**Hand-over after visit: university legged-robotics laboratory**

They teach balance control and run field-robot trials indoors. They need a wheel-legged bipedal research robot: a body on two legs, with a driven wheel at the end of each, that balances by itself. It has no arms. They and their partner groups would take 20 a year.

What it must do:
- Carry 5 kg of instruments on top, including landings at 3 g (150 N). Their two instrument plates each have six M4 holes, two by three on a 20 mm grid.
- Raise and lower its body by at least 250 mm, and fold to under 750 mm high for the store.
- Pass a 400 mm gap with its legs upright.
- Drive at 2.5 m/s on the level, and climb a 10° ramp with the payload.
- Spread each leg 20° outward at any standing height, for a few seconds at a time.
- Weigh under 25 kg without payload.
- Run trials for an hour on a charge. Their chargers and spares are for 48 V.

What it must take:
- Their stereo camera, a bar 122 x 26 mm with two M4 threads 20 mm apart in its back, looking out to the left.
- An overhead safety line, which they use in every early trial.

Safety: one stop button on the body and one by radio, to ISO 13850. Releasing a stop must start nothing. After a stop the robot may sink, but not drop.

Surroundings: indoor floors with dust and grit, 10 to 35 °C. Students handle it daily. The lab has a bench, hand tools and a soldering station, but no machine shop, so repairs must need no more than that.

Money: they can spend about €20,000 a robot on parts, and won't pay for tooling that twenty robots a year can't carry.

Processes and suppliers are open.

## Design

**What the brief means in newtons**

I budget 18 kg for the robot. With 5 kg on top that is 23 kg, or 226 N, so 113 N on each wheel when both plates share the load. A 3 g landing makes it 677 N. On a 10° ramp the wheels must push 226 x sin 10° = 39 N. The leg drives follow from these figures.

**Folding legs, not sliding ones**

A single telescopic leg is simpler to control. For 250 mm of travel it needs about 350 mm closed, with 100 mm of overlap for guidance. Add a 100 mm wheel radius and 316 mm of body and radio, and the folded robot is 766 mm high, over the limit.

Two links fold better. Hip to knee and knee to axle are both 250 mm, and the knee bends from 10° to 130°. Hip to axle then runs from 498 to 211 mm, a travel of 287 mm. Links of 200 mm would give only 229 mm. The knees point forward, and the wheels stay under the body.

Each leg has four driven axes: hip roll, hip pitch, knee and wheel.

**A knee without a motor on it**

In the normal crouch the wheel stands 250 x cos 40° = 192 mm behind the knee, so the knee holds 113 N x 0.192 m = 22 N m. A geared drive on the knee axis, built like the hip roll's, is rated at 17 N m. It would also put its mass on the swinging joint.

So the motor sits at the top of the thigh and turns a 12 x 5 ball screw. At 0.75 N m the screw pushes 0.75 x 2π / 0.005 = 942 N. With a lever of about 31 mm and 90% efficiency, that is 26 N m. The lever shrinks to about 24 mm in the deepest squat, which leaves 20 N m against a need of 26. That position is therefore for seconds, or for resting on the polyurethane buffers at the end of the travel.

Two pushrods, a rocker and a coupler carry the force round the joint. The pushrods slant, so two hardened 12 mm rods guide the slider and keep the side load off the nut. I estimate up to 3.8 kN on the knee pin, still to be tested. It is shared by two lined bushes rated at 11.2 kN each.

**Hips and wheels from one gear family**

Bought precision reducers would save design time, but six of them in each robot would eat much of the €20,000. I make one planetary stage instead: module 0.6, with a sun of 18 teeth, planets of 27 and a ring of 72, which gives 5:1. The hips use two stages and the wheels one. A robot holds 30 identical planets, so twenty robots make a batch of 600.

- **Hip pitch:** in the crouch the hip stands only 7 mm from over the axle, so standing takes 113 N x 0.007 m = 0.8 N m, and the rest is for balancing. The drive gives 0.42 N m x 25 = 10.5 N m; I rate it at 10, with 28 peak.
- **Hip roll:** the tyre stands 105 mm outside the roll axis, so standing takes 113 N x 0.105 m = 12 N m. The larger motor gives 0.75 x 25 = 19 N m, rated at 17, with 36 peak. At 20° outward in the crouch the lever grows to 240 mm and the torque to 27 N m.
- **Wheel:** the ramp needs 39 N x 0.1 m / 2 = 2.0 N m a wheel. One stage gives 3.75 N m, rated at 3, and 290 rpm, which is 3.0 m/s on a 200 mm tyre. Two stages would turn at a fifth of that speed and miss the target.

At the roll drive's peak each output planet loads its pin with 36 / (3 x 0.0135) = 889 N. The output carrier is therefore a one-piece steel cage that holds each pin at both ends. A crossed roller bearing, 30 x 55 x 10, carries each output behind a lip seal, which the gritty floor asks for. A second bearing in front steadies the roll axis.

**Body, payload and camera**

A milled floor carries both hips, the battery and two side ribs. The ribs carry the top frame and the lid. The shells close the sides, so the payload has a direct way down. The left rib steps inward behind the camera, and the same part turned round serves on the right. Six M4 threads on the lid at each side of the radio head take the instrument plates.

The battery is a 48 V, 5 Ah pack: 240 W h, or a mean of 240 W for an hour.

**Stopping without a brake**

Holding brakes on eight axes would add mass and cost. Instead, the button and the radio stop each have a contact in the coil of two relays in series. At rest the second relay lays 0.47 ohm across the drivers, so the turning motors brake themselves and the robot sinks onto its buffers. A self-holding relay also drops. Only the radio's reset key pulls it in again, so releasing the button starts nothing.

**Making twenty a year without tooling**

Castings and mouldings would need patterns and tools that 20 robots can't repay. The structure is milled or turned from stock: 7075 for most of the leg links and the hips, 6061 for shells and covers. Trays and straps are 5052 sheet. Cable holders and boots are printed in PA12. Planets and suns are case-hardened 16MnCr5; ring gears and planet carriers are 42CrMo4. Milling asks for rounded inside corners and for faces that a cutter can reach. Bores that must line up, such as those of the knee fork, sit in one piece and are reamed in one set-up.

**Leads that students can change**

All eight motors use the same round driver board. Its single keyed socket looks out through a window in the drive, so a drive is unplugged without opening its gears. Each leg's loom runs unbroken from the power board through a clamp in the floor to a potted splice box on the thigh. The wheel's lead passes through a tube in the thigh. It has 88 mm between thigh and shank, where the straight leg needs 76.

**Assembly and service**

Each drive is built, closed and tested on the bench. The thigh's housing pieces are stacked and held by four long tie screws. The shank gets its wheel mount and wheel drive separately, and is then pinned to the thigh. Both hips are screwed to the floor from above, before the battery, ribs, tray and boards go in. Shells and lid come last.

**Check against the brief**

- **Payload:** 5 kg fits the given hole pattern, but the plinth's foot begins 6 mm inboard of it, so the plates' outline has to be asked. With all of it on one plate and the mass as drawn, that side's wheel carries about 140 N and its knee 27 N m in the crouch, just over the 26 N m that it can hold for long, so heavy loads belong on both plates. There it needs 24, and the linkage's losses have yet to be worked out. A 3 g landing is missed in the crouch: the knee would need 3 x 126 N x 0.192 m = 73 N m, and its peak is 60. The robot must land on straighter legs. Even then each roll drive takes up to 3 x 126 N x 0.105 m = 40 N m, less what the leg's own weight gives back, and its peak is 36. Before release that relief has to be worked out, and the peak raised if it falls short, with gear teeth and stops that can bear it; then landing is to be tested.
- **Body travel:** met, 287 mm against 250.
- **Folded height:** met, about 656 mm against 750.
- **Gap:** met, 341 mm over the wheel screws against 400.
- **Speed:** met by the drive's rating, 3.0 m/s against 2.5.
- **Ramp:** met, 2.2 N m needed a wheel at the mass as drawn, and 3 N m rated.
- **Leg spread:** the joint reaches 25° at every standing height. Beyond 5 to 10° the roll drive is over its continuous rating. At full stretch, with the payload and the mass as drawn, 20° takes up to 126 N x 0.303 m = 38 N m, less what the leg's own weight gives back. The peak is 36 N m, so that case needs the same sum and remedy, and is then to be tested.
- **Mass:** met, under 25 kg, but over my budget. The parts as drawn add up to about 20.6 kg, which raises the loads above by about a tenth.
- **One hour at 48 V:** nominal voltage met. Whether their chargers end at 13 x 4.2 = 54.6 V and their spares fit the bay is a question for the laboratory. Mean power must be worked out, and running time is to be tested.
- **Camera:** met, with two M4 screws 20 mm apart behind a 122.6 x 26.6 mm opening on the left.
- **Safety line:** one M6 eye would hold the robot askew, so a second stands across the centre of mass from it, and the two take a bridle. Its legs must join at least 1 m above the lid, or the left one bears on the vent hood: at the hood's top, 83 mm above the eye's hold, it has then come 83 x 81 / 985 = 7 mm inward, of the 14 mm between them. A snatch load is to be tested.
- **Stops:** the circuit follows the brief. But with its drives off the robot no longer balances, so away from the safety line it tips over, and the demand not to drop is missed. Before release, the stop must give the controller a fixed time to sink the robot in balance and then drop the relays whatever the controller does, and props must then hold the robot upright. The length of that time has to be worked out, and so do the props' reach, strength and room beside the moving legs. The dump resistor's cut-off acts through the same self-holding relay and mustn't wait for the sinking. Until the timed stop and the props are built, the robot may run only on the safety line, and only once the snatch load has been tested. Assessment to ISO 13850 and the sinking speed are to be tested.
- **Dust and temperature:** to be tested. The geared outputs have lip seals, but the sockets' windows have 0.2 mm of play, the thigh is open where the pushrods leave it, and the body's fan has only a mesh. The windows need seals, the pushrods a bellows and the fan a filter, and the drives' heat at 35 °C must be calculated.
- **Daily handling:** not shown. The folding knees can trap fingers, so they need guards, still to be designed.
- **Repair with hand tools:** leads and boards suit the bench, though a leg's loom is changed whole and needs crimping pliers. Pressed gears and bearings do not, so a worn drive is exchanged whole, the hip pitch's with its thigh yoke.
- **€20,000:** not costed; quotes must be added up before release. The shared gears, the common driver board and the lack of moulds serve it.

Other points remain open. Changing the battery means taking off the rear shells. Both legs rolled inward meet at about 8° in the crouch, and at about 4.5° at full stretch. The inward roll stops, now at 10°, must end below that. As the thigh goes from 72.5 to 80° forward, the controller narrows the outward roll evenly from 25 to 13°, to keep the knee motor off the body. With the drives off nothing does, so a leg that is moved by hand or falls can strike the front shell there. Standing doesn't need that range: in the deepest squat the thigh is about 130 / 2 = 65° forward. The forward pitch stop must therefore come in from 80 to 72.5°. The model still lacks the stop's fixed time for sinking, the props, the knees' guards, the windows' seals, the bellows, the fan's filter and the nearer roll and pitch stops.

design.py (build123d, millimetres) builds the pieces and their assembly, and ends with product, the parts list, where each made piece names the folder of its shop programs. Its other words: bodies: what moves as one, the first standing still; joins: how the copies of a body hold; joints: a tree, each at 0 in the pose drawn; stops: copies that meet at the end of a range; loops: pins that close a linkage; couples: gears, screws, belts and cables; rolls: how it runs on the floor; cables: drawn only; order: each copy with the way it comes from, and how far; show: about six seconds of the product at work; along: threaded on before the wire is fixed; yearly: how many are made in a year; spec: the ratings, loads, sizes and flows of such a product; drives: what moves each axis; tools: tool points with their payload; balances: it walks, flies, swims or balances. Part 1 of 6:

FILE: design.py
"""Wheel-legged biped: hip roll, hip pitch, knee and wheel on each side. x is to its left, -y forward, z up."""

import contextlib
import functools
import math

from build123d import *


X, Y, Z = Vector(1, 0, 0), Vector(0, 1, 0), Vector(0, 0, 1)
CUT = Mode.SUBTRACT
ON = (Align.CENTER, Align.CENTER, Align.MIN)


def sin(angle):
    return math.sin(math.radians(angle))


def cos(angle):
    return math.cos(math.radians(angle))


def circle_of(radius, angles, z=0):
    return [(radius * cos(a), radius * sin(a), z) for a in angles]


def both(*points):
    """The points and their mirror images in x."""
    return [(side * x, *rest) for x, *rest in points for side in (1, -1)]


# ---------------------------------------------------------------- screws; every screw and nut goes in with medium-strength thread locker
PITCH = {2: 0.4, 2.5: 0.45, 3: 0.5, 4: 0.7, 5: 0.8, 6: 1, 8: 1.25, 12: 1.5}
CLEARANCE = {2: 2.4, 2.5: 2.9, 3: 3.4, 4: 4.5, 5: 5.5, 6: 6.6, 8: 9}
COUNTERBORE = {2: 4.2, 2.5: 5, 3: 6, 4: 7.5}
SOCKET_HEAD = {2: 3.8, 2.5: 4.5, 3: 5.5, 4: 7, 5: 8.5, 6: 10}
KEY = {2: 1.5, 2.5: 2, 3: 2.5, 4: 3, 5: 4, 6: 5}
BUTTON_HEAD = {3: (5.7, 2), 4: (7.6, 2.5), 5: (9.5, 3), 8: (14, 5)}  # diameter, key
SUNK_HEAD = 2.24  # times the thread, ISO 10642
LEAD_IN, CLAMP_GAP = 0.4, 0.3  # the gap lets screws clamp a bearing's ring that is 0.1 under size, in a seat that is 0.1 over
BEARING_PRESS, PLANET_PRESS, PIN_PRESS, HUB_PRESS, PINION_PRESS, RING_PRESS = 0.015, 0.02, 0.03, 0.04, 0.045, 0.06

# ---------------------------------------------------------------- skeleton
TYRE_D, TYRE_W, TRACK = 200, 45, 290
LEG_X, ROLL_X, HIP_Y = 88, 40, 6
THIGH_SLOPE, SHANK_SLOPE, SHANK_L = 43, 40, 250
# Thigh frame: x across, y toward the thigh's front, z down the screw from the hip.
HIP_V = -6
KNEE, ROCKER_PIN, LINK_PIN, SHANK_PIN = (18, 249), (25, 224), (-25, 213), (-10, 246)  # y, z
HIP_Z = TYRE_D / 2 + SHANK_L * sin(SHANK_SLOPE) + KNEE[1] * sin(THIGH_SLOPE) - (KNEE[0] - HIP_V) * cos(THIGH_SLOPE)
ROLL_RANGE, PITCH_RANGE, KNEE_RANGE = (-10, 25), (-27.5, 72.5), (-92.5, 27.5)  # from the pose; + is out, back, bent
# As the pitch goes from -20 to -27.5, the controller narrows the roll evenly from 25 to 13, so that the knee's motor case stays clear of the front shell

# ---------------------------------------------------------------- planetary drives; z runs from the output bearing's face to the cap
MODULE, SUN_TEETH, PLANET_TEETH, RING_TEETH, BACKLASH = 0.6, 18, 27, 72, 0.04
STAGE_RATIO = 1 + RING_TEETH / SUN_TEETH
ORBIT, PLANET_ANGLES = MODULE * (SUN_TEETH + PLANET_TEETH) / 2, (0, 120, 240)
STAGE, RING_D, RING_TIP_D, DISC_T = 15, 50, 42.3, 0.5
RING_FLANGE, RING_PLAY = 2, 0.2  # the output bearing clamps the flange on a shoulder; the play leaves the thrust disc free
RING_KNURL = (5, 9)  # from and to; it holds the ring when the aluminium round it is hot
ROUGH_BORE = RING_D - 2  # as turned; the seats are then bored in one set-up
CARRIER_D, CARRIER_T, PLANET_W, PLANET_PLAY = 38, 5.4, 9, 0.3
PIN_D, PIN_L, PIN_SEAT, NEEDLE_D = 5, 14, 4.6, 9  # needle bearing HK0509
JOURNAL_D, JOURNAL_L = 3.97, 4  # of the sun pinion, in a 4 mm bush
# The output carrier is a cage of one piece, which holds each pin at both ends; heights are from the carrier's shoulder
CAGE_FLOOR, CAGE_ROOF, CAGE_TOP, CAGE_BORE, CAGE_PIN_FOOT = 3, 12.3, 14.8, 13, 0.7
CAGE_WINDOW, CAGE_WINDOW_R, CAGE_WINDOW_FOOT = 22, 2.2, 3  # a planet's way in: its width, its corners, and its end's distance from the axis
CROSS_ID, CROSS_OD, CROSS_W = 30, 55, 10  # crossed roller bearing
HOST_D, HOST_L, RETAINER_T, SEAL_ID, SEAL_OD, PILOT_L = 70, 33, 4, 35, 42, 2
PILOT_END = PILOT_L - CLAMP_GAP
RETAINER_SCREWS = circle_of(30.75, [22.5 + 45 * k for k in range(8)])
OUTPUT_SCREWS, OUTPUT_DOWEL = circle_of(10, range(30, 360, 60)), (-11, 0, 0)
SHAFT_D, ROTOR_BOSS_D, SMALL_OD, SMALL_W = 8, 21, 16, 5  # bearing 688
WALL_T, BEARING_START, SHAFT_END = 2.5, DISC_T, 22  # from the last ring's end; the thrust disc shuts the rotor's bearings in
# Frameless motors: outer diameter, stack, length over the windings, stator bore, rotor bore, bare rim
HIP_MOTOR, BIG_MOTOR = (50, 14, 22, 35, 26, 1.6), (60, 16, 25, 43, 33, 2.2)
HIP_GEARS_END, WHEEL_GEARS_END = CROSS_W + 2 * STAGE, CROSS_W + STAGE
HIP_STACK_Z, WHEEL_STACK_Z = HIP_GEARS_END + 8, WHEEL_GEARS_END + 8.5
HIP_BOARD_Z, WHEEL_BOARD_Z, MAGNET_GAP = 68, 56, 2
BOARD_D, BOARD_T, BOARD_ROOM, BOARD_SCREW_R = 49, 1.6, 3.9, 20.5
# Each driver has one keyed socket for supply and CAN, XT30 (2+2), which looks out through a window of its drive
BUS_SIDE, BUS_BACK, BUS_FACE, BUS_W, BUS_H, BUS_R, BUS_PLAY = 150, 16.5, 29.5, 14.4, 6, 1.5, 0.2
BUS_LEGS = [(19.5, -4.2, 1.9), (19.5, 0.8, 1.9), (20.5, 5, 0.9), (18.5, 5, 0.9)]  # along and across the socket, and the leg's hole
BUS_NOSE, BUS_NECK, BUS_HOOD, BUS_HOOD_L, ELBOW_DROP = (13, 4.6, 6), 9, (15.6, 7.6), 9, 10  # its plugs, straight and angled
# The windings end in pins, outside the rotor, that enter sprung receptacles on the board as the drive is closed on its dowels
MOTOR_PIN_R, MOTOR_PIN_L, PHASE_PIN, THERMISTOR_PIN = 22.3, 4.4, 1.3, 0.8
PHASE_ANGLES, THERMISTOR_ANGLES = (25, 5, -15), (40, 48)
PHASE_PINS, THERMISTOR_PINS = circle_of(MOTOR_PIN_R, PHASE_ANGLES), circle_of(MOTOR_PIN_R, THERMISTOR_ANGLES)
PHASE_HOLE, THERMISTOR_HOLE, FUNNEL_T, RECEPTACLE_L = 2.25, 1.45, 0.8, 3
CAP_DOWEL_D, CAP_DOWEL_SEAT, CAP_DOWEL_WAY = 2, 4, 5.5  # a dowel stands 4.5 out of its cap, and is home sideways before the pins meet their funnels, 3.2 out
CAP_DOWEL_HOLE = CAP_DOWEL_D + 0.1  # the spigot centres a cap; its dowels only clock it
SENSOR_PLUG = (-6.4, -8.9)
BRIDGE_X, BRIDGE_ROWS, GAP_PAD = 11.55, (9.4, 2, -5.4), (12, 18, 2.9)  # the pad takes the bridges' heat to the cap
CASE_D, CASE_END, CAP_T, CAP_SINK = 62, 71.5, 5.5, 4
CASE_SCREWS, CAP_DOWELS = circle_of(27.75, [22.5 + 45 * k for k in range(8)]), circle_of(28, (90, 225), CASE_END)
GROOVE_Z, GROOVE_W = 51, 2.5
GRIP_D, GRIP_L, LEAD_NOTCH = 7, 5, 6.5  # rubber sleeves that are squeezed on a lead in a notch or bore
PITCH_DRIVE_X, ROLL_DRIVE_Y, WINDOW_LAG = 66, 48, 72  # the pitch driver's socket looks this far behind the thigh, and never up at the torso
ENCODER_R, READER = 23.5, (9, 18, 4)
READER_SCREWS, READER_WALL = (-6, 6), 4

# ---------------------------------------------------------------- wheel drive and wheel
WHEEL_DRIVE_X, WHEEL_CASE_END, COVER_T, WHEEL_NOTCH = 141, 60, 5, 30  # the socket's window, one for each leg, leans this far away from the saddle
WHEEL_NOTCHES = (-WHEEL_NOTCH, 180 + WHEEL_NOTCH)
COVER_R, COVER_SCREW_ANGLES, COVER_DOWEL_ANGLES = 32.5, range(30, 360, 60), (-60, 60)  # from the window
COVER_SCREWS, COVER_DOWELS = circle_of(COVER_R, COVER_SCREW_ANGLES), circle_of(COVER_R, COVER_DOWEL_ANGLES, WHEEL_CASE_END)
SADDLE_W, SADDLE_R, SADDLE_MID, FLANGE_T = 16, 49, 21, 9  # the saddle's middle lies SADDLE_MID below the shank
FLANGE_Z = WHEEL_DRIVE_X - LEG_X - SADDLE_W / 2
FLANGE_R, FLANGE_ANGLES = 43, (-54, -22, 22, 54)
FLANGE_LOBE_R, GUARD_BOLT_R, GUARD_BOLT_ANGLES, GUARD_STAND, GUARD_T = 7, 40, (-77, 82), 7, 3
LOBED_T, LUG_R, LUG_ANGLE, LUG_LOBE_R = 4, 55, 53, 8  # the lobed plate between saddle and guard, and its lower lug
GUARD_SCREW_R, GUARD_SCREW_ANGLE = 41, 2
PEG_AT, PEG_SLOPE, PEG_D, PEG_L, PEG_STUD = (204, -23, 0), 14, 8, 40, 8  # the peg points up the shank from the saddle; the leg hangs on it in the test stand
STUB_D, STUB_L, HUB_FLANGE_T = 12, 12.5, 10
DRIVE_PINS = circle_of(14, (0, 120, 240))
DRIVE_PIN_HOLE = 4.1  # in the rim, which the stub alone centres
RIM_D, RIM_W, RIM_LIP, BED_D, BARREL_D = 144, 36, 3, 125, 120
SPOKES, SPOKE_W, SPOKE_FACE, SPOKE_TURN = 6, 8, 14, 6
HUB_D, HUB_FACE, HUB_SEAT, HUB_RECESS_D = 42, 23, 19, 22
TREAD_GROOVES = 18

# ---------------------------------------------------------------- hip carrier and pelvis; the carrier's origin is where roll and pitch axes cross
CARRIER_HALF, CARRIER_NOSE, CARRIER_SHOULDER, CARRIER_H, BOSS_L = 15, -61, -32, 20, 6
CARRIER_SIDE, CARRIER_BACK = PITCH_DRIVE_X - ROLL_X - BOSS_L, ROLL_DRIVE_Y - HIP_Y - BOSS_L
CARRIER_POCKET, CARRIER_WING = (12.5, 28, 17.5), 32  # outboard, rear and upper wall; the rear wall's reach inboard
NOSE_BACK, NOSE_R = -40, 11  # the nose is bored, and rounded outboard
COVER_FRONT, COVER_STEP, COVER_SCREW_AT = -48, -6.5, [(-CARRIER_HALF, NOSE_BACK - 4, z) for z in (-16, 16)]
# The cradle curves down and back under the carrier, and guards the pitch axis's stop and encoder. One bolt holds it through its boss, one at the carrier's chin
CRADLE_FACE, CRADLE_REACH, CRADLE_STEP = -19, -10, -44  # behind the step it reaches in under the carrier
CHIN_X, CRADLE_BOLT, CRADLE_EYE_R = (-CARRIER_HALF, 0), (-72, -26.5), 6.5
CRADLE_BOSS, CRADLE_BOSS_D, CRADLE_BOSS_L = (-57, -15.5), 16, 10
CRADLE_CURVE = [(-83, -7), (-80, -26), (-64, -35), (-40, -36.5), (-22, -36), (-9, -24)]
CARRIER_LEAD_Y = -ENCODER_R
NOSE_ID, NOSE_OD, NOSE_W, NOSE_PRESS = 15, 28, 7, 0.01  # bearing 6902 on an m5 seat; the roll drive's screws and their driver pass its bore in the carrier
BRACKET_Y, BRACKET_T, BRACKET_R, GUSSET_T, PIN_SPIGOT = -66, 10, 14, 5, 6
BRACKET_SCREWS, BRACKET_DOWEL = (21, 49), 35
BRACKET_FOOT, BRACKET_RIB = HIP_Z - 10, (4, 2)  # the rib along its outer edge: width and height
POST_W, POST_T, POST_SCREW_X = 44, 18, 14
# A roll drive has the wheel's motor behind the hip's two stages; its lead comes from above
ROLL_STACK_Z, ROLL_BOARD_Z, ROLL_CASE_END, ROLL_NOTCH = WHEEL_STACK_Z + STAGE, WHEEL_BOARD_Z + STAGE, WHEEL_CASE_END + STAGE, -90
ROLL_COVER = Rot(0, 0, ROLL_NOTCH) * Pos(0, 0, STAGE)
# Hip stops: pins in polyurethane sleeves. The yoke's meets the carrier's underside at both ends of the pitch; the roll housing's two meet the carrier's wing
STOP_D, STOP_L, STOP_SEAT, STOP_SLEEVE_D, STOP_SLEEVE_L, STOP_BOSS_R, ROLL_STOP_ARM = 6, 35, 17, 11, 12, 6.5, 29
STOP_SQUEEZE, EAR_SETBACK = 0.2, 5  # at the end of a range; the lower ears stand back, so that the thigh passes them
STOP_HEIGHT = CARRIER_H + STOP_SLEEVE_D / 2 - STOP_SQUEEZE
PITCH_STOP_R, PITCH_STOP_LAG = STOP_HEIGHT / cos((PITCH_RANGE[1] - PITCH_RANGE[0]) / 2), 90 - THIGH_SLOPE - sum(PITCH_RANGE) / 2
PITCH_STOP = (PITCH_DRIVE_X - LEG_X, HIP_V - PITCH_STOP_R * sin(PITCH_STOP_LAG), PITCH_STOP_R * cos(PITCH_STOP_LAG))  # in the left thigh's frame
ROLL_STOPS = [(-ROLL_STOP_ARM * cos(a) - z * sin(a), ROLL_STOP_ARM * sin(a) - z * cos(a), 0) for a, z in zip(ROLL_RANGE, (STOP_HEIGHT, -STOP_HEIGHT))]  # in the left drive's frame

# ---------------------------------------------------------------- thigh
THIGH_W, THIGH_H, THIGH_R, THIGH_WALL, THIGH_LIP = 64, 76, 28, 2.5, 1.3
YOKE_BACK, YOKE_END, MOTOR_END, TUBE_END, MOUTH = 42, 54, 84, 170, 194
SPIGOT_L, BULKHEAD, FORK_BASE = 4, 182, 191
KNEE_STACK_Z, KNEE_BOARD_Z, KNEE_BUS, MOTOR_FLOOR = 58.5, 50, -90, 80
YOKE_POCKET, YOKE_DOWELS = KNEE_BOARD_Z - BOARD_ROOM, both((21, -26, YOKE_END))
DOWEL_SLIP_D = 3.05  # the motor case and the fork slip over pairs of 3 mm dowels
CASE_PLUGS = [(Vector(side * (THIGH_W / 2 - THIGH_R), y, z) + Vector(side * cos(a), sin(a)) * THIGH_R, Vector(side * cos(a), sin(a)))  # screws shut the holes through which the stator is bonded
              for side in (1, -1) for y, z, a in ((2, 78, 0), (THIGH_R - THIGH_H / 2, 67, -30))]
PLUG_SPACER = 1.5  # under the two that stand beside the windings, so that their tips stay inside the wall
# The thigh narrows toward the hip: its front corners fall away beside a rib that runs on into the yoke's arm, and its flanks are open over the stator
RIB_HALF, WAIST_R, WAIST_END = LEG_X - PITCH_DRIVE_X, 32.5, 81
FLANK_WINDOW = [(-12, 59, 2.7), (21, 59, 2.7), (11, 74, 2.7), (-12, 74, 2.7)]  # y, z, corner
SHOULDER_HALF, SHOULDER_FRONT, SHOULDER_REAR, ARM_ROOT = 27.5, 34.5, -35, 26
FRONT_TIES, REAR_TIES, TIE_L, TIE_GRIP = both((9, 32.8, 0)), both((12, -31.3, 0)), 140, 7
# The wheel's lead is threaded through one unbroken tube, from the yoke's back to the band's mouth
THIGH_LEAD, MOUTH_LEAD, CONDUIT_D, CONDUIT_BORE, CONDUIT_BENDS, CONDUIT_R = (15.75, 29.5, 0), (26, 12, 0), 5, 4, (100, 165), 60
CONDUIT_HOLE = CONDUIT_D + 0.1
# The loom branches in a potted box, screwed into the corner between the yoke's flank and the thigh
FLANK_X = PITCH_DRIVE_X - LEG_X + HOST_L
SPLICE_HALF, SPLICE_BACK, SPLICE_FRONT, SPLICE_TOP, SPLICE_WALL = THIGH_LEAD[0] - FLANK_X, 9.5, 34, 16, 1.25
SPLICE_SCREW, BRANCH_Z, SPLICE_D, SPLICE_L = (21.5, 26.5), {"pitch": 34.3, "knee": 38.7}, 4, 10
THRUST_OD, THRUST_W, THRUST_Z, THRUST_BOSS_D, PLATE_D, PLATE_T = 22, 7, 71, 28, 38, 3
PLATE_TRAVEL = 0.8  # two rings made for pairing may be 0.5 short together
PLATE_SCREWS = circle_of(14.75, (45, 135, 225, 315))
SCREW_D, SCREW_LEAD, SCREW_END, NUT_D, NUT_FLANGE_D, NUT_FLANGE_T = 12, 5, 55.1, 24, 40, 7
NUT_L, NUT_FLATS, NUT_SCREWS = 21, 30, circle_of(16, (40, 140, 220, 320))  # its flats face the guide rods
KNEE_HUB_Z, KEY_Z = 55.5, 65
TAIL_FLOAT = 0.6  # behind the bearing on the screw's tip
GUIDE_V, GUIDE_D, GUIDE_END_D, GUIDE_SEAT, GUIDE_BOSS_R, GUIDE_BUSH = 24.5, 12, 8, 5, 9, (14, 15)  # the rods take the pushrods' side load off the nut
# The long buffers carry the robot in its deepest squat, squeezed by 1 mm, and may give 3 mm before anything else meets; the short ones end the straight leg, and may give 2.5 mm
BUFFER_D, BUFFER_L, SHORT_BUFFER_L, BUFFER_SQUEEZE = 17, 12.5, 8, (1, 0.3)
GUIDES = [(0, -GUIDE_V, 0), (0, GUIDE_V, 0)]
SLIDER_MAGNET, SLIDER_MAGNET_AT = (4, 1), (0, -GUIDE_V - GUIDE_BOSS_R, -2)
RUNNING_FIT = 0.02  # a pin in its lined bush
LINK_D, BUSH_D, EYE_R, ROD_L, ROD_T, ROD_X = 8, 10, 8, 94, 6, 17
PIVOT_SEAT_D = LINK_D - RUNNING_FIT - PIN_PRESS
SLIDER_BACK, SLIDER_FRONT, SLIDER_HALF = -9, 10, 16.5  # from its trunnions
SLIDER_Z = LINK_PIN[1] - math.sqrt(ROD_L**2 - LINK_PIN[0] ** 2)
SLIDER_RANGE = [round(MOTOR_END + SPIGOT_L + BUFFER_L - BUFFER_SQUEEZE[0] - SLIDER_BACK - SLIDER_Z, 2), round(BULKHEAD - SHORT_BUFFER_L + BUFFER_SQUEEZE[1] - SLIDER_FRONT - SLIDER_Z, 2)]
ROCKER_L, COUPLER_L = math.dist(ROCKER_PIN, LINK_PIN), math.dist(LINK_PIN, SHANK_PIN)
SLOT_HALF, COUPLER_HALF, FORK_HALF, CAP_D, PIN_CAP_T, END_PLAY = 7, 6, 23, 13, 2.5, 0.2
FORK_SCREWS, FORK_DOWELS = both((11, 24, FORK_BASE), (18, 12, FORK_BASE)), both((11, 15.5, FORK_BASE))
FORK_REAR, FORK_BRIDGE, WEB_END, WEB_SLOPE = 6, 197, 219, 41  # the webs end in one slanted face, clear of the shank's ears
# Beside the knee: inboard a cheek on the fork shields the linkage; outboard a plate on the rocker holds the link pin's end
SIDE_PLATE_X, SIDE_PLATE_T = ROD_X + ROD_T + END_PLAY, 3
CHEEK_X, CHEEK_SCREWS = SIDE_PLATE_X + PIN_CAP_T + 0.6, [(0, 14, 206), (0, 13.5, 226)]
PLATE_X, PLATE_SCREW, LOCK_BOSS, LOCK_BOSS_D, LOCK_BOSS_L, BOSS_RISE = FORK_HALF + 1, (-8, 215.8), (-28, 231), 17, 8, 1
LOCK_HOLE, LOCK_PIN_D = (56, 0.3, 0), 4  # in the shank's collar: in the deepest squat a pin through the plate's lower boss finds it, to set the knee's zero
KNEE_D, KNEE_OD, KNEE_W, KNEE_FLANGE, EAR_R = 10, 12, 9, 1, 14  # flanged lined bushes: the linkage puts 3.8 kN on the knee
GREASE_PORTS = both((THIGH_W / 2, 2, 177))
BAND_WINDOW = (-11, -2, 183.5, 189.5)  # y and z, from and to
FOLD_HALF, FOLD_RELIEF = 19, 2  # the band is cut back where rocker and shank come up to it
FOLD_EDGE = -19  # behind it the cut runs right across, for the rocker's plate
BOOT_SCREWS, BOOT_FLOOR = both((4, -THIGH_H / 2, 175)), 2.5
SENSOR_Z, SENSOR = 134.5, (8, 1.2, 62)  # a strip inside the tube, along the magnet's whole way
SENSOR_SOCKET, SENSOR_SOCKET_D = (0, -THIGH_H / 2, 156), 5

# ---------------------------------------------------------------- shank: x from the knee to the axle, y to its rear, z across
SHANK_HALF, SHANK_FRONT, SHANK_REAR, HEAD_FRONT = 15, -13, 16, -16
COLLAR, COLLAR_HALF, COLLAR_FRONT = (51, 64), 17, -19
NECK_END, NECK_HALF, NECK_FRONT, SCOOP_FRONT, SCOOP_WEB = 97, 11, -9, -3, 5
NOSE_ROOF, SLOT_FLOOR, SLOT_SPAN = -1, -9.5, (12, 58)  # the nose is closed up to its roof; the coupler swings in the slot behind it
# The shank's tongue lies in the clamp block of the wheel mount, on a dowel, and one bolt draws the cheeks shut
BLOCK_START, BLOCK_HALF, BLOCK_FRONT, BLOCK_REAR, LIP_L, LIP_FRONT = 160, 17, -16, 18, 6, -21
TONGUE_START, TONGUE_END, TONGUE_HALF, TONGUE_FIT = BLOCK_START - 0.2, 184, 9, 0.06
CLAMP_BOLT, BLOCK_DOWEL, BLOCK_DOWEL_D = (176, -4, 0), (175, 9.5, 0), 6
SHANK_NECK = 5  # behind the collar, where the rocker comes up to it
EAR_FLAT, EAR_FLAT_ANGLE = 11.5, 110  # behind the knee's bore: the rocker's shoulders come up to it as the straight leg squeezes its buffers
KNEE_FACE = SHANK_HALF + KNEE_FLANGE
REST_AT, BRACKET_SCREW, CLIP_AT = (41, -2, 0), (44.5, -12, 0), (106, 9, 0)
GUIDE_SPAN, GUIDE_Y = (17, 30), -3  # the cable guide's eye, from and to
# The wheel's inline plug, 2 x 2 contacts at 4.2 pitch, lies far enough down the shank for the thigh to pass it in the squat
INLINE_AT, INLINE_SOCKET, INLINE_PLUG, INLINE_MATE, CLIP_WALL, CLIP_L = (112, 20.5, SHANK_HALF + 7.5), (12, 24), (9.6, 20), 10, 1.5, 14  # the socket's mouth; side and length of each half
GUIDE_SCREWS = [REST_AT, BRACKET_SCREW]  # the same threads, from the other side
REST_BRACKET_T, REST_BRACKET_FLOOR, REST_BRACKET_STEP, REST_GROOVE = 16, 3, 9, 1
REST_X, REST_FOOT, REST_ARM_W, REST_REACH, REST_D, REST_L, REST_STUD = 47.5, 3.5, 11, 15, 30, 32, 8
LEAD_D, THIN_LEAD_D, LEAD_HEIGHT = 5, 3.5, 16  # the legs' cables, and the wheel cable's height above the shank's side
PAIR_D = 1.5  # the cores of the slider's sensor, without their jacket
SLEEVE_D = LEAD_D + 1  # sleeves line the holes for the read heads' leads

# ---------------------------------------------------------------- torso
TORSO_HALF, TORSO_FRONT, TORSO_REAR, CORNER_R, SHELL_T = 123, -99, 107, 26, 3
HEM_HALF, HEM_FRONT, HEM_REAR = 78, -81, 66
HEM_Z, SEAM_Z, CREASE_Z, SHELL_TOP, LID_Z, LID_T = 442, 496, 542, 637, 646, 6
SEAM_Y, SEAM_X, HEM_SEAM_X, SEAM_GAP, SHELL_PLAY = 14, -64, -42, 0.1, 0.1
SHELL_MID_Y = (TORSO_FRONT + TORSO_REAR) / 2
NOTCH_Z, NOTCH_FRONT, NOTCH_REAR, NOTCH_R = 475, -42, 40, 9  # high enough for the hip on its squeezed roll stop
REAR_NOTCH_HALF, REAR_NOTCH_Z = 72, 456
FLOOR_Z, FLOOR_TOP, FLOOR_FRONT, FLOOR_REAR, RIM_X, RIM_TOP, RIM_HALF = 474, 482, -70, 74, 76, 499, 55
RIB_W, RIB_FOOT, RIB_INSET, FRAME_Z, FRAME_WALL, FRAME_OPENING, LID_INSET = 36, 509, 10.5, 619, 5, (200, 164), 7
RIB_FOOT_SCREWS = both(*[(82, SEAM_Y + y, RIB_FOOT) for y in (-10, 10)])
FRAME_NOTCHES = [(-53, 53, -85, 0), (-41, 41, 0, 93), (-108, 108, -49, -7)]  # between the lid's screws: x and y, from and to
RIB_TOP_SCREWS = both(*[(106, SEAM_Y + y, LID_Z) for y in (-10, 10)])
LID_SCREWS = both((107, -58, LID_Z + LID_T), (107, 56, LID_Z + LID_T), (62, -85, LID_Z + LID_T), (50, 93, LID_Z + LID_T))
CAMERA_Z, CAMERA_L, CAMERA_H, CAMERA_BACK, CAMERA_WALL = 595, 122, 26, 98, 6
CAMERA_SCREWS = [(CAMERA_BACK - CAMERA_WALL, SEAM_Y + y, CAMERA_Z) for y in (-10, 10)]
UPRIGHT_AT, UPRIGHT, UPRIGHT_SCREWS = (-TORSO_HALF, -61, 590), (22, 24, 78), [(0, 0, -18), (0, 0, 18)]
PANEL_HALF, PANEL_SPLIT, PANEL_Z, PANEL_H, PANEL_T, PANEL_R = 49, -10, 592, 88, 2, 7
STRIP_SCREWS = [(x, TORSO_FRONT - PANEL_T, z) for x in (-38, -22) for z in (557, 627)]
FAN_PLATE_SCREWS = [(41, TORSO_FRONT - PANEL_T, z) for z in (557, 627)]
PORT_X, PORTS = -29, [(612, 19, 6), (598, 20, 11), (584, 20, 6), (571, 20, 11)]  # z, width, height of each opening
HUB_Z, HUB = 591.5, (40, 22, 54)
HUB_SCREWS = [(PORT_X + x, TORSO_FRONT, HUB_Z) for x in (-16, 16)]
FAN_X, FAN_Z, FAN_SIDE, FAN_T, FAN_PITCH, FAN_BORE = 18, 586, 50, 15, 40, 47
SCREEN_D, SCREEN_T = 52, 0.5  # a fine mesh lies flush in the plate, over the fan
FAN_SCREWS = [(FAN_X + x * FAN_PITCH / 2, TORSO_FRONT, FAN_Z + z * FAN_PITCH / 2) for x, z in ((-1, -1), (1, 1))]
BUTTON_Z, BUTTON_DISH = 478, (35, 27, 0.5)  # the dish's rim, floor and depth
PANEL_HOLE, STOP_AT = 22.3, (-6, TORSO_REAR, 600)  # stop button
LUG_X, LUG_Z, TOP_ROW, ANCHOR_AT, SIDE_ANCHOR_AT = 36, 453, 628, (-9, 535), (77, 609)
PRY_NOTCH, SEAM_HOLE = (584, 616, 1.5), (SEAM_X - 2.5, TORSO_FRONT, 562)  # in the front seam: from, to and depth
PANEL_SEAM = (539, 548, 1.2, 1.3)  # the front plates' seam runs on below them: from, to, width and depth
BATTERY, BATTERY_Y, PAD_T, STRAP_W, SHEET_T = (100, 110, 70), 17, 2, 28, 1.5  # with the rear shells and its stop off, the pack is unplugged and slides out backward
BATTERY_FRONT, BATTERY_REAR, MAT_L = BATTERY_Y - BATTERY[1] / 2, BATTERY_Y + BATTERY[1] / 2, 86  # the mat ends short of the hips' screws
LIP_X, LIP_T, END_PAD = (16, 48), 6, (30, 14)  # the floor's lips and the screwed stop hold the pack fore and aft, on rubber
STOP_LUG, STOP_PLATE_T, STOP_PLATE_H, BATTERY_STOP_SCREWS = (12, 10), 3, 32, both((62, FLOOR_REAR, 491))
STRAP_SCREWS, BATTERY_TOP = both((63, BATTERY_Y, FLOOR_TOP)), FLOOR_TOP + PAD_T + BATTERY[2]
POSTS, POST_L = both((62, -34, FLOOR_TOP), (62, 43, FLOOR_TOP)), 80
TRAY_Z, TRAY_T, TRAY_HALF, TRAY_FRONT, TRAY_REAR = FLOOR_TOP + POST_L, 3, 88, -61, 87
TRAY_TOP, EAR_T, EAR_REACH = TRAY_Z + TRAY_T, 3, 5
COMPUTER_AT, COMPUTER, COMPUTER_FEET = (-44, 8, TRAY_TOP), (76, 92, 38), 4
COMPUTER_SCREWS = [(x, y * (COMPUTER[1] / 2 + EAR_REACH), 0) for x in (-28, 28) for y in (-1, 1)]
DATA_PLUG, PLUG_NOSE, PORT_HEIGHT = (11, 7, 26), (8.4, 2.6, 6.5), 18
COMPUTER_PORTS = {"hub": (-26, -1), "supply": (-11, -1), "controller": (-31, 1), "upright camera": (-18, 1), "receiver": (-5, 1), "radio": (8, 1), "stereo camera": (21, 1)}  # x, and front or rear
POWER_AT, POWER_BOARD, STANDOFF_L = (45, 13, TRAY_TOP), (84, 146), 8
POWER_SCREWS = [(x, y, 0) for x in (-37, 37) for y in (-68, 68)]
POWER_PLUGS = {"battery": (-9, 66), "right roll": (9, 66), "left roll": (25, 66), "stop": (-26, 66), "left leg": (37, 9), "right leg": (37, -8), "dump resistor": (37, -23), "radio stop": (37, -39.5),
               "radio": (37, -53), "beacon": (37, -60.5), "charger": (-36, 7), "button": (-36, -7), "computer": (-36, -21), "controller": (-37, -45), "fan": (-24, -67),
               "right encoders": (-8, -67), "left encoders": (8, -67)}
CONTROLLER_AT, CONTROLLER, RESISTOR_AT, RESISTOR = (-70, 4.5, TRAY_Z), (50, 30, 14), (76, 4.5, TRAY_Z), (50, 16, 16)  # they hang under the tray
IMU_AT, RECEIVER_AT, SMALL_UNIT = (-87, -27, RIM_TOP), (87, -27, RIM_TOP), (20, 20, 12)
# The drives' leads run unbroken to the power board, through openings that pass their plugs
FLOOR_LEADS, FLOOR_SLOT, FLOOR_LEAD_SLOPE, CLAMP_T, CLAMP_SCREWS, CLAMP_SQUEEZE = both((63, -8.5, FLOOR_TOP)), (11, 21), 35, 3, both((9, 4, 0)), 0.4
REAR_LEAD_Z, GROMMET_HOLE = 528, 18
DATA_HOLE = 14  # passes a USB-C plug, 12.3 across its corners
RELIEF_X, RELIEF_Y, RELIEF_DEPTH = 75, (-10, 30), 4
GLAND_D, GLAND_THREAD, GLAND_H = 12, 6, 19  # cable gland M12 x 1.5

# ---------------------------------------------------------------- top module
LID_TOP, PLINTH_TOP, BASE_TOP, BASE_CEILING = LID_Z + LID_T, 675, 696, 692
BASE_W, BASE_FRONT, BASE_REAR, BASE_R, BASE_WALL, PLINTH_FLARE, PLINTH_WALL = 126, -53, 65, 18, 3, 9, 7
PLINTH_SCREWS, RAMP_SCREWS = both((63, -25, LID_Z), (63, 38, LID_Z)), both((38, -68, LID_Z))
LID_POCKETS, LID_POCKET_DEPTH = [(-30, 30, -84, -53), (46, 98, -77, -48), (-98, 58, 66, 86), (-102, -70, -58, -30)], 3.5  # in its underside: x and y, from and to
PLINTH_HOLLOW = (2, 10)  # its reach beyond the base, and its height
RAMP_FRONT, RAMP_CREST, RAMP_HALF, RAMP_FLARE, RAMP_LAND = -88, -57, 42, 12, 2
INSERT, INSERT_SCREWS = (68, 32, 1.5), both((16, -11, 0))
BASE_SCREWS = [((BASE_W / 2, 4, 683), X), ((-BASE_W / 2, 4, 683), -X), ((22, BASE_FRONT, 683), -Y), ((0, BASE_REAR, 683), Y)]
SOCKET_AT, SOCKET_D, SOCKET_RECESS, DRAIN_AT = (-22, BASE_FRONT, 684), 8, (24, 13, 0.5), (BASE_W / 2, -2, 678)
BREATHER_AT, PLINTH_PLUG = (54, -31, BASE_TOP), (-75, 669)  # the screw stands in the plinth's corner: its way round it, and its height
RADIO_AT, RADIO = (26, 15, BASE_TOP), (52, 70, 55)
UNIT_SCREWS, RADIO_PLATE_SCREWS, RADIO_PLATE_T = [(0, -22, 0), (0, 22, 0)], [(17, -12, 0), (17, 28, 0), (-4, 8, 0)], 7
HOOD_X, HOOD_FRONT, HOOD_REAR, HOOD_BOTTOM, HOOD_TOP, HOOD_FLANGE = 68, -21.6, 52, 697, 750, 15
HOOD_SCREWS, HOOD_VENT_D = [(HOOD_X, 24, 743), (HOOD_X, 44, 706)], 2.5
HOOD_VENTS = [(HOOD_X, -3 + 4.2 * k, 713 + 4.8 * n) for k in range(10) for n in range(-1, 5) if n >= 0 or k in (1, 2)]
GNSS_AT, GNSS = (-33, 6, BASE_TOP), (54, 72, 29)
MAST_X, MAST_Y, MAST_T, MAST_TOP, MAST_LUG, ANTENNA_Z = 36, -45, 12, 747, (22, 708), 721  # the lug at its foot: its face and its top
MAST_SCREWS = [(x, MAST_Y, BASE_CEILING) for x in (36, 45)]  # from inside the base
COUPLING_AT, COUPLING_L, COAX_PLUG_L = (MAST_LUG[0], MAST_Y, 701.5), 10, 13
STUB_AT, BEACON_AT, EYE_AT, LID_LEAD = (93, -32, LID_TOP), (92, 75, LID_TOP), (-80, -68, LID_TOP), (72, 77, LID_TOP)
BRIDLE_AT = (82, 54, LID_TOP)  # the safety line's second eye, across the centre of mass from the first
PAYLOAD_AT = (88, SHELL_MID_Y, LID_TOP)  # the middle of six M4 threads on a 20 mm grid, at each side of the plinth
PAYLOAD_SCREWS = both(*[(PAYLOAD_AT[0] + x, PAYLOAD_AT[1] + y, LID_TOP) for x in (-10, 10) for y in (-20, 0, 20)])


# ================================================================ sketches and holes that many pieces use
def section(*corners):
    """Half of a turned piece's section: corners (diameter, z) or (diameter, z, chamfer)."""
    with BuildSketch(Plane.XZ) as half:
        Polygon(*[(d / 2, z) for d, z, *_ in corners], align=None)
        for d, z, size in (c for c in corners if len(c) > 2):
            chamfer(half.vertices().sort_by_distance((d / 2, z, 0))[0], size)
    return half.sketch


def outline(plane, *corners):
    """A polygon on the plane: corners (u, v) or (u, v, radius)."""
    with BuildSketch(plane) as shape:
        Polygon(*[c[:2] for c in corners], align=None)
        for u, v, radius in (c for c in corners if len(c) > 2):
            fillet(shape.vertices().sort_by_distance((u, v, 0))[0], radius)
    return shape.sketch


def rounded(plane, u0, u1, v0, v1, radius):
    with BuildSketch(plane) as shape:
        with Locations(((u0 + u1) / 2, (v0 + v1) / 2)):
            RectangleRounded(u1 - u0, v1 - v0, radius) if radius else Rectangle(u1 - u0, v1 - v0)
    return shape.sketch


def round_inside(radius):
    """Gives the inside corners of the sketch in hand a cutter's radius; it is negative where the sketch is a pocket."""
    offset(amount=radius)
    offset(amount=-radius)


def level(z):
    return Plane.XY.offset(z)


def side_view(x):
    """The plane across x: u is y, v is z."""
    return Plane.YZ.offset(x)


def front_view(y):
    """The plane across y: u is x, v is z; it faces -y."""
    return Plane.XZ.offset(-y)


def at_level(points, z):
    return [(p[0], p[1], z) for p in points]


def moved_by(points, shift):
    return [tuple(Vector(p) + Vector(shift)) for p in points]


def seat(point, out):
    return Location(Plane(point, z_dir=out))


def hole(points, out, *corners):
    """Holes that enter at the points against out: their wall, (diameter, depth), from the mouth down."""
    wall = section((0, -corners[0][1]), *[(d, -depth) for d, depth in corners], (0, -corners[-1][1]))
    drill = Solid.revolve(wall.face(), 360, Axis.Z)
    with Locations(*[seat(p, out) for p in points]):
        add(drill, mode=CUT)


def drilled(points, out, d, depth, above=0):
    hole(points, out, (d, -above), (d, depth))


def reamed(points, out, d, depth):
    hole(points, out, (d + 2 * LEAD_IN, 0), (d, LEAD_IN), (d, depth))


def tapped(points, out, size, depth, above=0):
    """Blind: the tap drill goes two pitches further."""
    core = size - PITCH[size]
    hole(points, out, (size, -above), (size, depth), (core, depth), (core, depth + 2 * PITCH[size]))


def countersunk(points, out, size, depth):
    head, shank = SUNK_HEAD * size, CLEARANCE[size]
    hole(points, out, (head, 0), (shank, (head - shank) / 2), (shank, depth))


def counterbored(points, out, size, head_depth, depth):
    hole(points, out, (COUNTERBORE[size], 0), (COUNTERBORE[size], head_depth), (CLEARANCE[size], head_depth), (CLEARANCE[size], depth))


def tooth_flanks(teeth, inner_d, outer_d, thinner):
    """For each involute tooth, the first on +x: its two flanks as three points each, anticlockwise."""
    pitch_r = MODULE * teeth / 2
    base_r = pitch_r * cos(20)

    def involute(r):
        pressure = math.acos(min(base_r / r, 1))
        return math.degrees(math.tan(pressure) - pressure)

    half = 90 / teeth - math.degrees(thinner / pitch_r) / 2 + involute(pitch_r)
    start = max(inner_d / 2, base_r)
    radii = (start, (start + outer_d / 2) / 2, outer_d / 2)
    return [[[(r * cos(360 * k / teeth + way * (half - involute(r))), r * sin(360 * k / teeth + way * (half - involute(r)))) for r in radii[::-way]] for way in (-1, 1)] for k in range(teeth)]


def toothed(plane, teeth, inner_d, outer_d, thinner):
    flanks = tooth_flanks(teeth, inner_d, outer_d, thinner)
    with BuildSketch(plane) as wheel:
        edges = []
        for (rise, fall), (after, _) in zip(flanks, flanks[1:] + flanks[:1]):
            roots = [Vector(p).normalized() * (inner_d / 2) for p in (fall[2], after[0])]
            below = [fall[2], *roots, after[0]] if (roots[0] - Vector(fall[2])).length > 0.01 else [fall[2], after[0]]
            edges += [Edge.make_three_point_arc(*rise), Edge.make_line(rise[2], fall[0]), Edge.make_three_point_arc(*fall)]
            edges += [Edge.make_line(a, b) for a, b in zip(below, below[1:])]
        add(Face(Wire(edges)))
    return wheel.sketch


def spur(plane, teeth):
    return toothed(plane, teeth, MODULE * (teeth - 2.5), MODULE * (teeth + 2), BACKLASH)


# ================================================================ planetary drives
def make_planet(teeth=True):
    with BuildPart() as planet:
        tip = MODULE * (PLANET_TEETH + 2)
        revolve(section((NEEDLE_D, 0, 0.3), (tip, 0), (tip, PLANET_W), (NEEDLE_D, PLANET_W, 0.3)), Axis.Z)
        if teeth:
            extrude(spur(Plane.XY, PLANET_TEETH), PLANET_W, mode=Mode.INTERSECT)
    return planet.part


def ring_gear(stages, teeth):
    """Knurled, and pressed in from the output's side up to its flange."""
    length, flange, fit = stages * STAGE - RING_PLAY, CROSS_OD - 0.2, RING_D + RING_PRESS
    with BuildPart() as ring:
        revolve(section((RING_TIP_D, 0), (flange, 0, 0.3), (flange, RING_FLANGE), (fit, RING_FLANGE), (fit, length, LEAD_IN), (RING_TIP_D, length)), Axis.Z)
        if teeth:
            extrude(toothed(Plane.XY, RING_TEETH, RING_TIP_D - 0.1, MODULE * (RING_TEETH + 2.5), -BACKLASH), length, mode=CUT)
    return ring.part


def make_ring_gear(teeth=True):  # of a wheel drive
    return ring_gear(1, teeth)


def make_hip_ring_gear(teeth=True):  # both stages run in it
    return ring_gear(2, teeth)


def make_output_carrier(milled=True):
    floor, top = CROSS_W + CAGE_FLOOR, CROSS_W + CAGE_TOP
    with BuildPart() as carrier:
        revolve(section((0, PILOT_L), (CROSS_ID - 0.01, PILOT_L, LEAD_IN), (CROSS_ID - 0.01, CROSS_W), (CARRIER_D, CROSS_W), (CARRIER_D, top, 0.3), (0, top)), Axis.Z)
        if milled:
            drilled([(0, 0, top)], Z, CAGE_BORE, top - floor)
            window = extrude(rounded(side_view(CAGE_WINDOW_FOOT), -CAGE_WINDOW / 2, CAGE_WINDOW / 2, floor, CROSS_W + CAGE_ROOF, CAGE_WINDOW_R), CARRIER_D, mode=Mode.PRIVATE)
            with PolarLocations(0, len(PLANET_ANGLES)):
                add(window, mode=CUT)
            reamed(circle_of(ORBIT, PLANET_ANGLES, top), Z, PIN_D - PLANET_PRESS, CAGE_TOP - CAGE_PIN_FOOT)  # both seats of a pin in line
            drilled(at_level(OUTPUT_SCREWS, floor), Z, 4, floor)  # tapped through
            reamed(at_level([OUTPUT_DOWEL], PILOT_L), -Z, 3, 6)
            reamed([(0, 0, floor)], Z, 8, JOURNAL_L)  # the sun pinion's bush
            drilled([(0, 0, floor)], Z, 5, JOURNAL_L + 2)
    return carrier.part


def make_planet_carrier():  # first stage of a hip drive, which bears a fifth of the output's torque
    with BuildPart() as carrier:
        revolve(section((SHAFT_D, 0, 0.3), (CARRIER_D, 0, 0.3), (CARRIER_D, CARRIER_T, 0.3), (SHAFT_D, CARRIER_T)), Axis.Z)
        reamed(circle_of(ORBIT, PLANET_ANGLES, CARRIER_T), Z, PIN_D - PLANET_PRESS, CARRIER_T)
    return carrier.part

def make_sun_pinion(teeth=True):  # second stage of a hip drive; z = 0 is the planet carrier's underside
    tip, low = MODULE * (SUN_TEETH + 2), CAGE_FLOOR + 0.1 - STAGE
    with BuildPart() as sun:
        revolve(section((0, low - JOURNAL_L), (JOURNAL_D, low - JOURNAL_L, 0.3), (JOURNAL_D, low, 0.5), (tip, low), (tip, 0), (SHAFT_D + PINION_PRESS, 0), (SHAFT_D + PINION_PRESS, CARRIER_T, LEAD_IN),
                        (0, CARRIER_T)), Axis.Z)
        if teeth:
            extrude(spur(level(low - JOURNAL_L), SUN_TEETH), 2 * STAGE, mode=Mode.INTERSECT)
    return sun.part


def sun_shaft(carrier_face, teeth):
    """The rotor's shaft; z = 0 is the last ring's end."""
    tip, low, collar = MODULE * (SUN_TEETH + 2), carrier_face + PLANET_PLAY - STAGE, 9.2
    with BuildPart() as shaft:
        revolve(section((0, low), (tip, low), (tip, 0), (collar, 0), (collar, BEARING_START), (SHAFT_D, BEARING_START), (SHAFT_D, SHAFT_END, LEAD_IN), (0, SHAFT_END)), Axis.Z)
        if teeth:
            extrude(spur(level(low), SUN_TEETH), SHAFT_END - low, mode=Mode.INTERSECT)
    return shaft.part


def make_sun_shaft(teeth=True):  # of a hip drive
    return sun_shaft(CARRIER_T, teeth)


def make_wheel_sun_shaft(teeth=True):  # reaches into the output carrier's cage
    return sun_shaft(CAGE_FLOOR, teeth)


def rotor_hub(motor, stack_z, board_z):
    """Pressed on the sun shaft against its bearings; the rotor is bonded on it, the encoder's magnet in its end. z = 0 is the last ring's end."""
    low, top, end, seat_d = BEARING_START + 2 * SMALL_W, stack_z + motor[1] + 2, board_z - MAGNET_GAP, motor[4] - 0.04
    with BuildPart() as hub:
        revolve(section((SHAFT_D - HUB_PRESS, low, 0.3), (10.4, low), (10.4, low + 1.5), (seat_d, low + 1.5, LEAD_IN), (seat_d, top), (motor[4] + 2, top), (motor[4] + 2, top + 1), (12, top + 1),
                        (12, end), (6.05, end), (6.05, SHAFT_END + 0.6), (SHAFT_D - HUB_PRESS, SHAFT_END + 0.6)), Axis.Z)
    return hub.part


def make_hip_rotor_hub():
    return rotor_hub(HIP_MOTOR, HIP_STACK_Z - HIP_GEARS_END, HIP_BOARD_Z - HIP_GEARS_END)


def make_wheel_rotor_hub():
    return rotor_hub(BIG_MOTOR, WHEEL_STACK_Z - WHEEL_GEARS_END, WHEEL_BOARD_Z - WHEEL_GEARS_END)


def make_thrust_disc():  # the planets run against it
    with BuildPart() as disc:
        Cylinder(RING_D / 2 - 0.3, DISC_T, align=ON)
        Hole(7)
    return disc.part


def make_bearing_retainer():
    with BuildPart() as retainer:
        revolve(section((SEAL_OD, -RETAINER_T, LEAD_IN), (HOST_D, -RETAINER_T, 0.3), (HOST_D, -CLAMP_GAP), (CROSS_OD - 0.5, -CLAMP_GAP), (CROSS_OD - 0.5, 0),
                        (SEAL_OD + 2, 0), (SEAL_OD + 2, -0.5), (SEAL_OD, -0.5)), Axis.Z)
        countersunk(at_level(RETAINER_SCREWS, -RETAINER_T), -Z, 3, RETAINER_T)
    return retainer.part


def gear_seats(place, length):
    """The seats of output bearing and ring gear, and the retainer's threads, in a housing."""
    start, out, shoulder = [place.position], -Plane(place).z_dir, CROSS_W + RING_FLANGE
    hole(start, out, (CROSS_OD + 2 * LEAD_IN, 0), (CROSS_OD, LEAD_IN), (CROSS_OD, shoulder), (RING_D + 2 * LEAD_IN, shoulder), (RING_D, shoulder + LEAD_IN), (RING_D, length))
    tapped([(place * Pos(p)).position for p in RETAINER_SCREWS], out, 3, 7)


def hip_seats(place):
    """The same, and the threads of the motor case's through bolts."""
    gear_seats(place, HOST_L)
    tapped([(place * Pos(p)).position for p in at_level(CASE_SCREWS, HOST_L)], Plane(place).z_dir, 2.5, 6)


def motor_room(motor, gears_end, stack_z, end):
    """The stator's bore and shoulder, round a boss for the two rotor bearings."""
    floor, boss = gears_end + DISC_T + WALL_T, gears_end + BEARING_START + 2 * SMALL_W + 1
    bore, relief = motor[0] + 0.05, motor[0] - 2
    revolve(section((0, end), (bore + 2 * LEAD_IN, end), (bore, end - LEAD_IN), (bore, stack_z), (relief, stack_z), (relief, floor), (ROTOR_BOSS_D, floor), (ROTOR_BOSS_D, boss), (0, boss)), Axis.Z, mode=CUT)
    reamed([(0, 0, gears_end + DISC_T)], -Z, SMALL_OD - BEARING_PRESS, BEARING_START + 2 * SMALL_W - DISC_T)
    drilled([(0, 0, boss)], Z, 14, boss - gears_end)


def socket_notches(board_z, end, angles):
    """Through the wall round a driver board, from the board's top to the wall's end."""
    low = board_z + BOARD_T - BUS_PLAY
    with Locations(*[Pos(0, 0, low) * Rot(0, 0, a) * Pos(BUS_FACE, 0) for a in angles]):
        Box(16, BUS_W + 2 * BUS_PLAY, end - low, align=ON, mode=CUT)


def socket_section(plane, low, high):
    """What a window for a driver's socket and plug leaves free, between two heights."""
    return rounded(plane, -BUS_W / 2 - BUS_PLAY, BUS_W / 2 + BUS_PLAY, low - BUS_PLAY, high + BUS_PLAY, BUS_R + 0.6)


def make_hip_motor_case(milled=True):
    pilot = RING_D + 0.1 if milled else ROUGH_BORE
    with BuildPart() as case:
        revolve(section((0, HIP_GEARS_END + DISC_T), (pilot, HIP_GEARS_END + DISC_T), (pilot, HOST_L, LEAD_IN), (CASE_D, HOST_L, 0.3), (CASE_D, GROOVE_Z), (CASE_D - 2, GROOVE_Z),
                        (CASE_D - 2, GROOVE_Z + GROOVE_W), (CASE_D, GROOVE_Z + GROOVE_W), (CASE_D, CASE_END, 0.3), (0, CASE_END)), Axis.Z)
        if milled:
            motor_room(HIP_MOTOR, HIP_GEARS_END, HIP_STACK_Z, CASE_END)
            drilled(at_level(CASE_SCREWS, CASE_END), Z, CLEARANCE[2.5], CASE_END)
            socket_notches(HIP_BOARD_Z, CASE_END, [0])
            reamed(CAP_DOWELS, Z, CAP_DOWEL_HOLE, CAP_DOWEL_WAY)
    return case.part


def board_screws(bus, z=0):
    """Of a driver board whose socket faces that way."""
    return circle_of(BOARD_SCREW_R, (bus - 60, bus + 60, bus + 180), z)


def board_recess(z, radius, bus, corner):
    """The room over a driver board's parts, round its three posts."""
    with BuildSketch(level(z)) as recess:
        Circle(radius)
        with PolarLocations(BOARD_SCREW_R + 10, 3, bus + 60):
            SlotCenterToCenter(20, 5, mode=CUT)
        fillet([v for v in recess.vertices() if math.hypot(v.X, v.Y) > radius - 0.1 and abs(v.Y) > 1], corner)
    return recess.sketch


def drive_cap(board_z, spigot_d, dowels):
    """In a cap: the board's recess and tapped posts, the window for its socket toward +x, and the dowels' seats."""
    top = board_z + BOARD_T
    extrude(board_recess(top, spigot_d / 2 - 1, 0, 1.7), BOARD_ROOM, mode=CUT)
    extrude(socket_section(side_view(BUS_BACK - BUS_PLAY), top - BUS_H, top + BUS_H), HOST_D / 2, mode=CUT)
    tapped(board_screws(0, top), -Z, 2, 4)
    reamed(dowels, -Z, CAP_DOWEL_D, CAP_DOWEL_SEAT)


def make_hip_cap(milled=True):
    face = CASE_END + CAP_T
    with BuildPart() as cap:
        low, spigot = HIP_BOARD_Z + BOARD_T, HIP_MOTOR[0] - 0.05
        revolve(section((0, low), (spigot, low, 0.3), (spigot, CASE_END), (CASE_D, CASE_END), (CASE_D, face, 0.3), (18, face), (18, face + 1.5, 0.5), (12, face + 1.5), (12, face + 3, 0.8), (0, face + 3)), Axis.Z)
        if milled:
            drive_cap(HIP_BOARD_Z, spigot, CAP_DOWELS)
            ends = (min(PHASE_ANGLES) - 6 - BUS_SIDE, max(THERMISTOR_ANGLES) + 6 - BUS_SIDE)
            extrude(outline(level(low), (0, 0), *[p[:2] for p in circle_of(CASE_D, ends)]), CASE_END - low, mode=CUT)  # the spigot keeps away from the receptacles
            counterbored(at_level(CASE_SCREWS, face), Z, 2.5, CAP_SINK, CAP_T)
    return cap.part


BUS_AT = Rot(0, 0, BUS_SIDE) * Pos(0, 0, BOARD_T)  # the frame of socket and plug on a driver board


def make_driver_board():
    with BuildPart() as board:
        Cylinder(BOARD_D / 2, BOARD_T, align=ON)
        drilled(board_screws(BUS_SIDE), -Z, 2.2, BOARD_T)
        for x, y, d in BUS_LEGS:
            drilled([(BUS_AT * Pos(x, y)).position], Z, d, BOARD_T)
        drilled(PHASE_PINS, -Z, PHASE_HOLE, BOARD_T)
        drilled(THERMISTOR_PINS, -Z, THERMISTOR_HOLE, BOARD_T)
    return board.part


def cover_seats(end, windows):
    """At the end of a large motor's housing: the cover's threads, and a notch and the dowels' holes for each way that its socket may look."""
    def round_end(angles):
        return circle_of(COVER_R, sorted({(window + a) % 360 for window in windows for a in angles}), end)

    tapped(round_end(COVER_SCREW_ANGLES), Z, 2.5, 6)
    reamed(round_end(COVER_DOWEL_ANGLES), Z, CAP_DOWEL_HOLE, CAP_DOWEL_WAY)
    socket_notches(end - WHEEL_CASE_END + WHEEL_BOARD_Z, end, windows)


# ================================================================ wheel drive and wheel
def make_wheel_housing(milled=True):
    flange = 2 * SADDLE_R
    with BuildPart() as housing:
        revolve(section((0, 0), (HOST_D, 0, 0.3), (HOST_D, 15), (60, 15), (60, 24), (HOST_D, 24), (HOST_D, FLANGE_Z - FLANGE_T), (flange, FLANGE_Z - FLANGE_T), (flange, FLANGE_Z),
                        (HOST_D, FLANGE_Z), (HOST_D, WHEEL_CASE_END, LEAD_IN), (0, WHEEL_CASE_END)), Axis.Z)
        drilled([(0, 0, 0)], -Z, ROUGH_BORE, WHEEL_GEARS_END + DISC_T)
        if milled:
            gear_seats(Location(), WHEEL_GEARS_END + DISC_T)
            with BuildSketch(level(FLANGE_Z - FLANGE_T)) as waste:  # the flange stays as a lobe round each of the saddle's screws
                Circle(SADDLE_R + 1)
                Circle(HOST_D / 2 + 0.5, mode=CUT)
                with Locations(*[Rot(0, 0, 90 + a) * Pos(FLANGE_R - 7, 0) for a in FLANGE_ANGLES]):
                    SlotCenterToCenter(14, 2 * (SADDLE_R - FLANGE_R) - 0.4, mode=CUT)
                fillet([v for v in waste.vertices() if v.Y > 1 and math.hypot(v.X, v.Y) < HOST_D / 2 + 1], 3.2)
            extrude(amount=FLANGE_T, mode=CUT)
            drilled(circle_of(FLANGE_R, [90 + a for a in FLANGE_ANGLES], FLANGE_Z), Z, 5, FLANGE_T)  # tapped through
            motor_room(BIG_MOTOR, WHEEL_GEARS_END, WHEEL_STACK_Z, WHEEL_CASE_END)
            cover_seats(WHEEL_CASE_END, WHEEL_NOTCHES)
    return housing.part


def motor_cover(milled, *middle):
    """Shuts a large motor in, with its driver board; the socket looks toward +x. middle: the corners of its face's section."""
    face, low, spigot = WHEEL_CASE_END + COVER_T, WHEEL_BOARD_Z + BOARD_T, BIG_MOTOR[0] - 0.05
    with BuildPart() as cover:
        revolve(section((0, low), (spigot, low, 0.3), (spigot, WHEEL_CASE_END), (HOST_D, WHEEL_CASE_END), (HOST_D, face, 0.5), *middle), Axis.Z)
        if milled:
            drive_cap(WHEEL_BOARD_Z, spigot, COVER_DOWELS)
            drilled(at_level(COVER_SCREWS, face), Z, CLEARANCE[2.5], COVER_T)
    return cover.part


def make_wheel_cover(milled=True):
    face, boss = WHEEL_CASE_END + COVER_T, WHEEL_DRIVE_X - LEG_X + SADDLE_W / 2 + GUARD_STAND
    with BuildPart() as cover:
        add(motor_cover(milled, (16, face), (16, boss, 0.3), (0, boss)))
        if milled:
            drilled([(0, 0, boss)], Z, 5, boss - WHEEL_BOARD_Z)  # tapped through, for the guard
    return cover.part


def make_roll_cover(milled=True):
    return motor_cover(milled, (0, WHEEL_CASE_END + COVER_T))


def about_axle(*corners):
    """Corners (x, y) or (x, y, radius) of the shank's frame, measured from the axle."""
    return [(SHANK_L + x, *rest) for x, *rest in corners]


def make_wheel_guard():  # in the shank's frame
    with BuildPart() as guard:
        extrude(outline(Plane.XY, *about_axle((-48, -14, 6), (-39, -29, 6), (3, -43, 6), (9, -48, 5), (17, -41, 6), (23, -9, 30), (8, 25, 30), (-13, 36, 6), (-20, 43, 5), (-30, 35, 5), (-30, 21, 6))), GUARD_T)
        drilled(round_axle(GUARD_BOLT_R, GUARD_BOLT_ANGLES, GUARD_T) + [(SHANK_L, 0, GUARD_T)], Z, CLEARANCE[5], GUARD_T)
        drilled(round_axle(GUARD_SCREW_R, [GUARD_SCREW_ANGLE], GUARD_T) + about_axle((1, 22, GUARD_T)), Z, CLEARANCE[3], GUARD_T)
        drilled(about_axle((-32, 1, GUARD_T)), Z, 5, GUARD_T)
    return guard.part
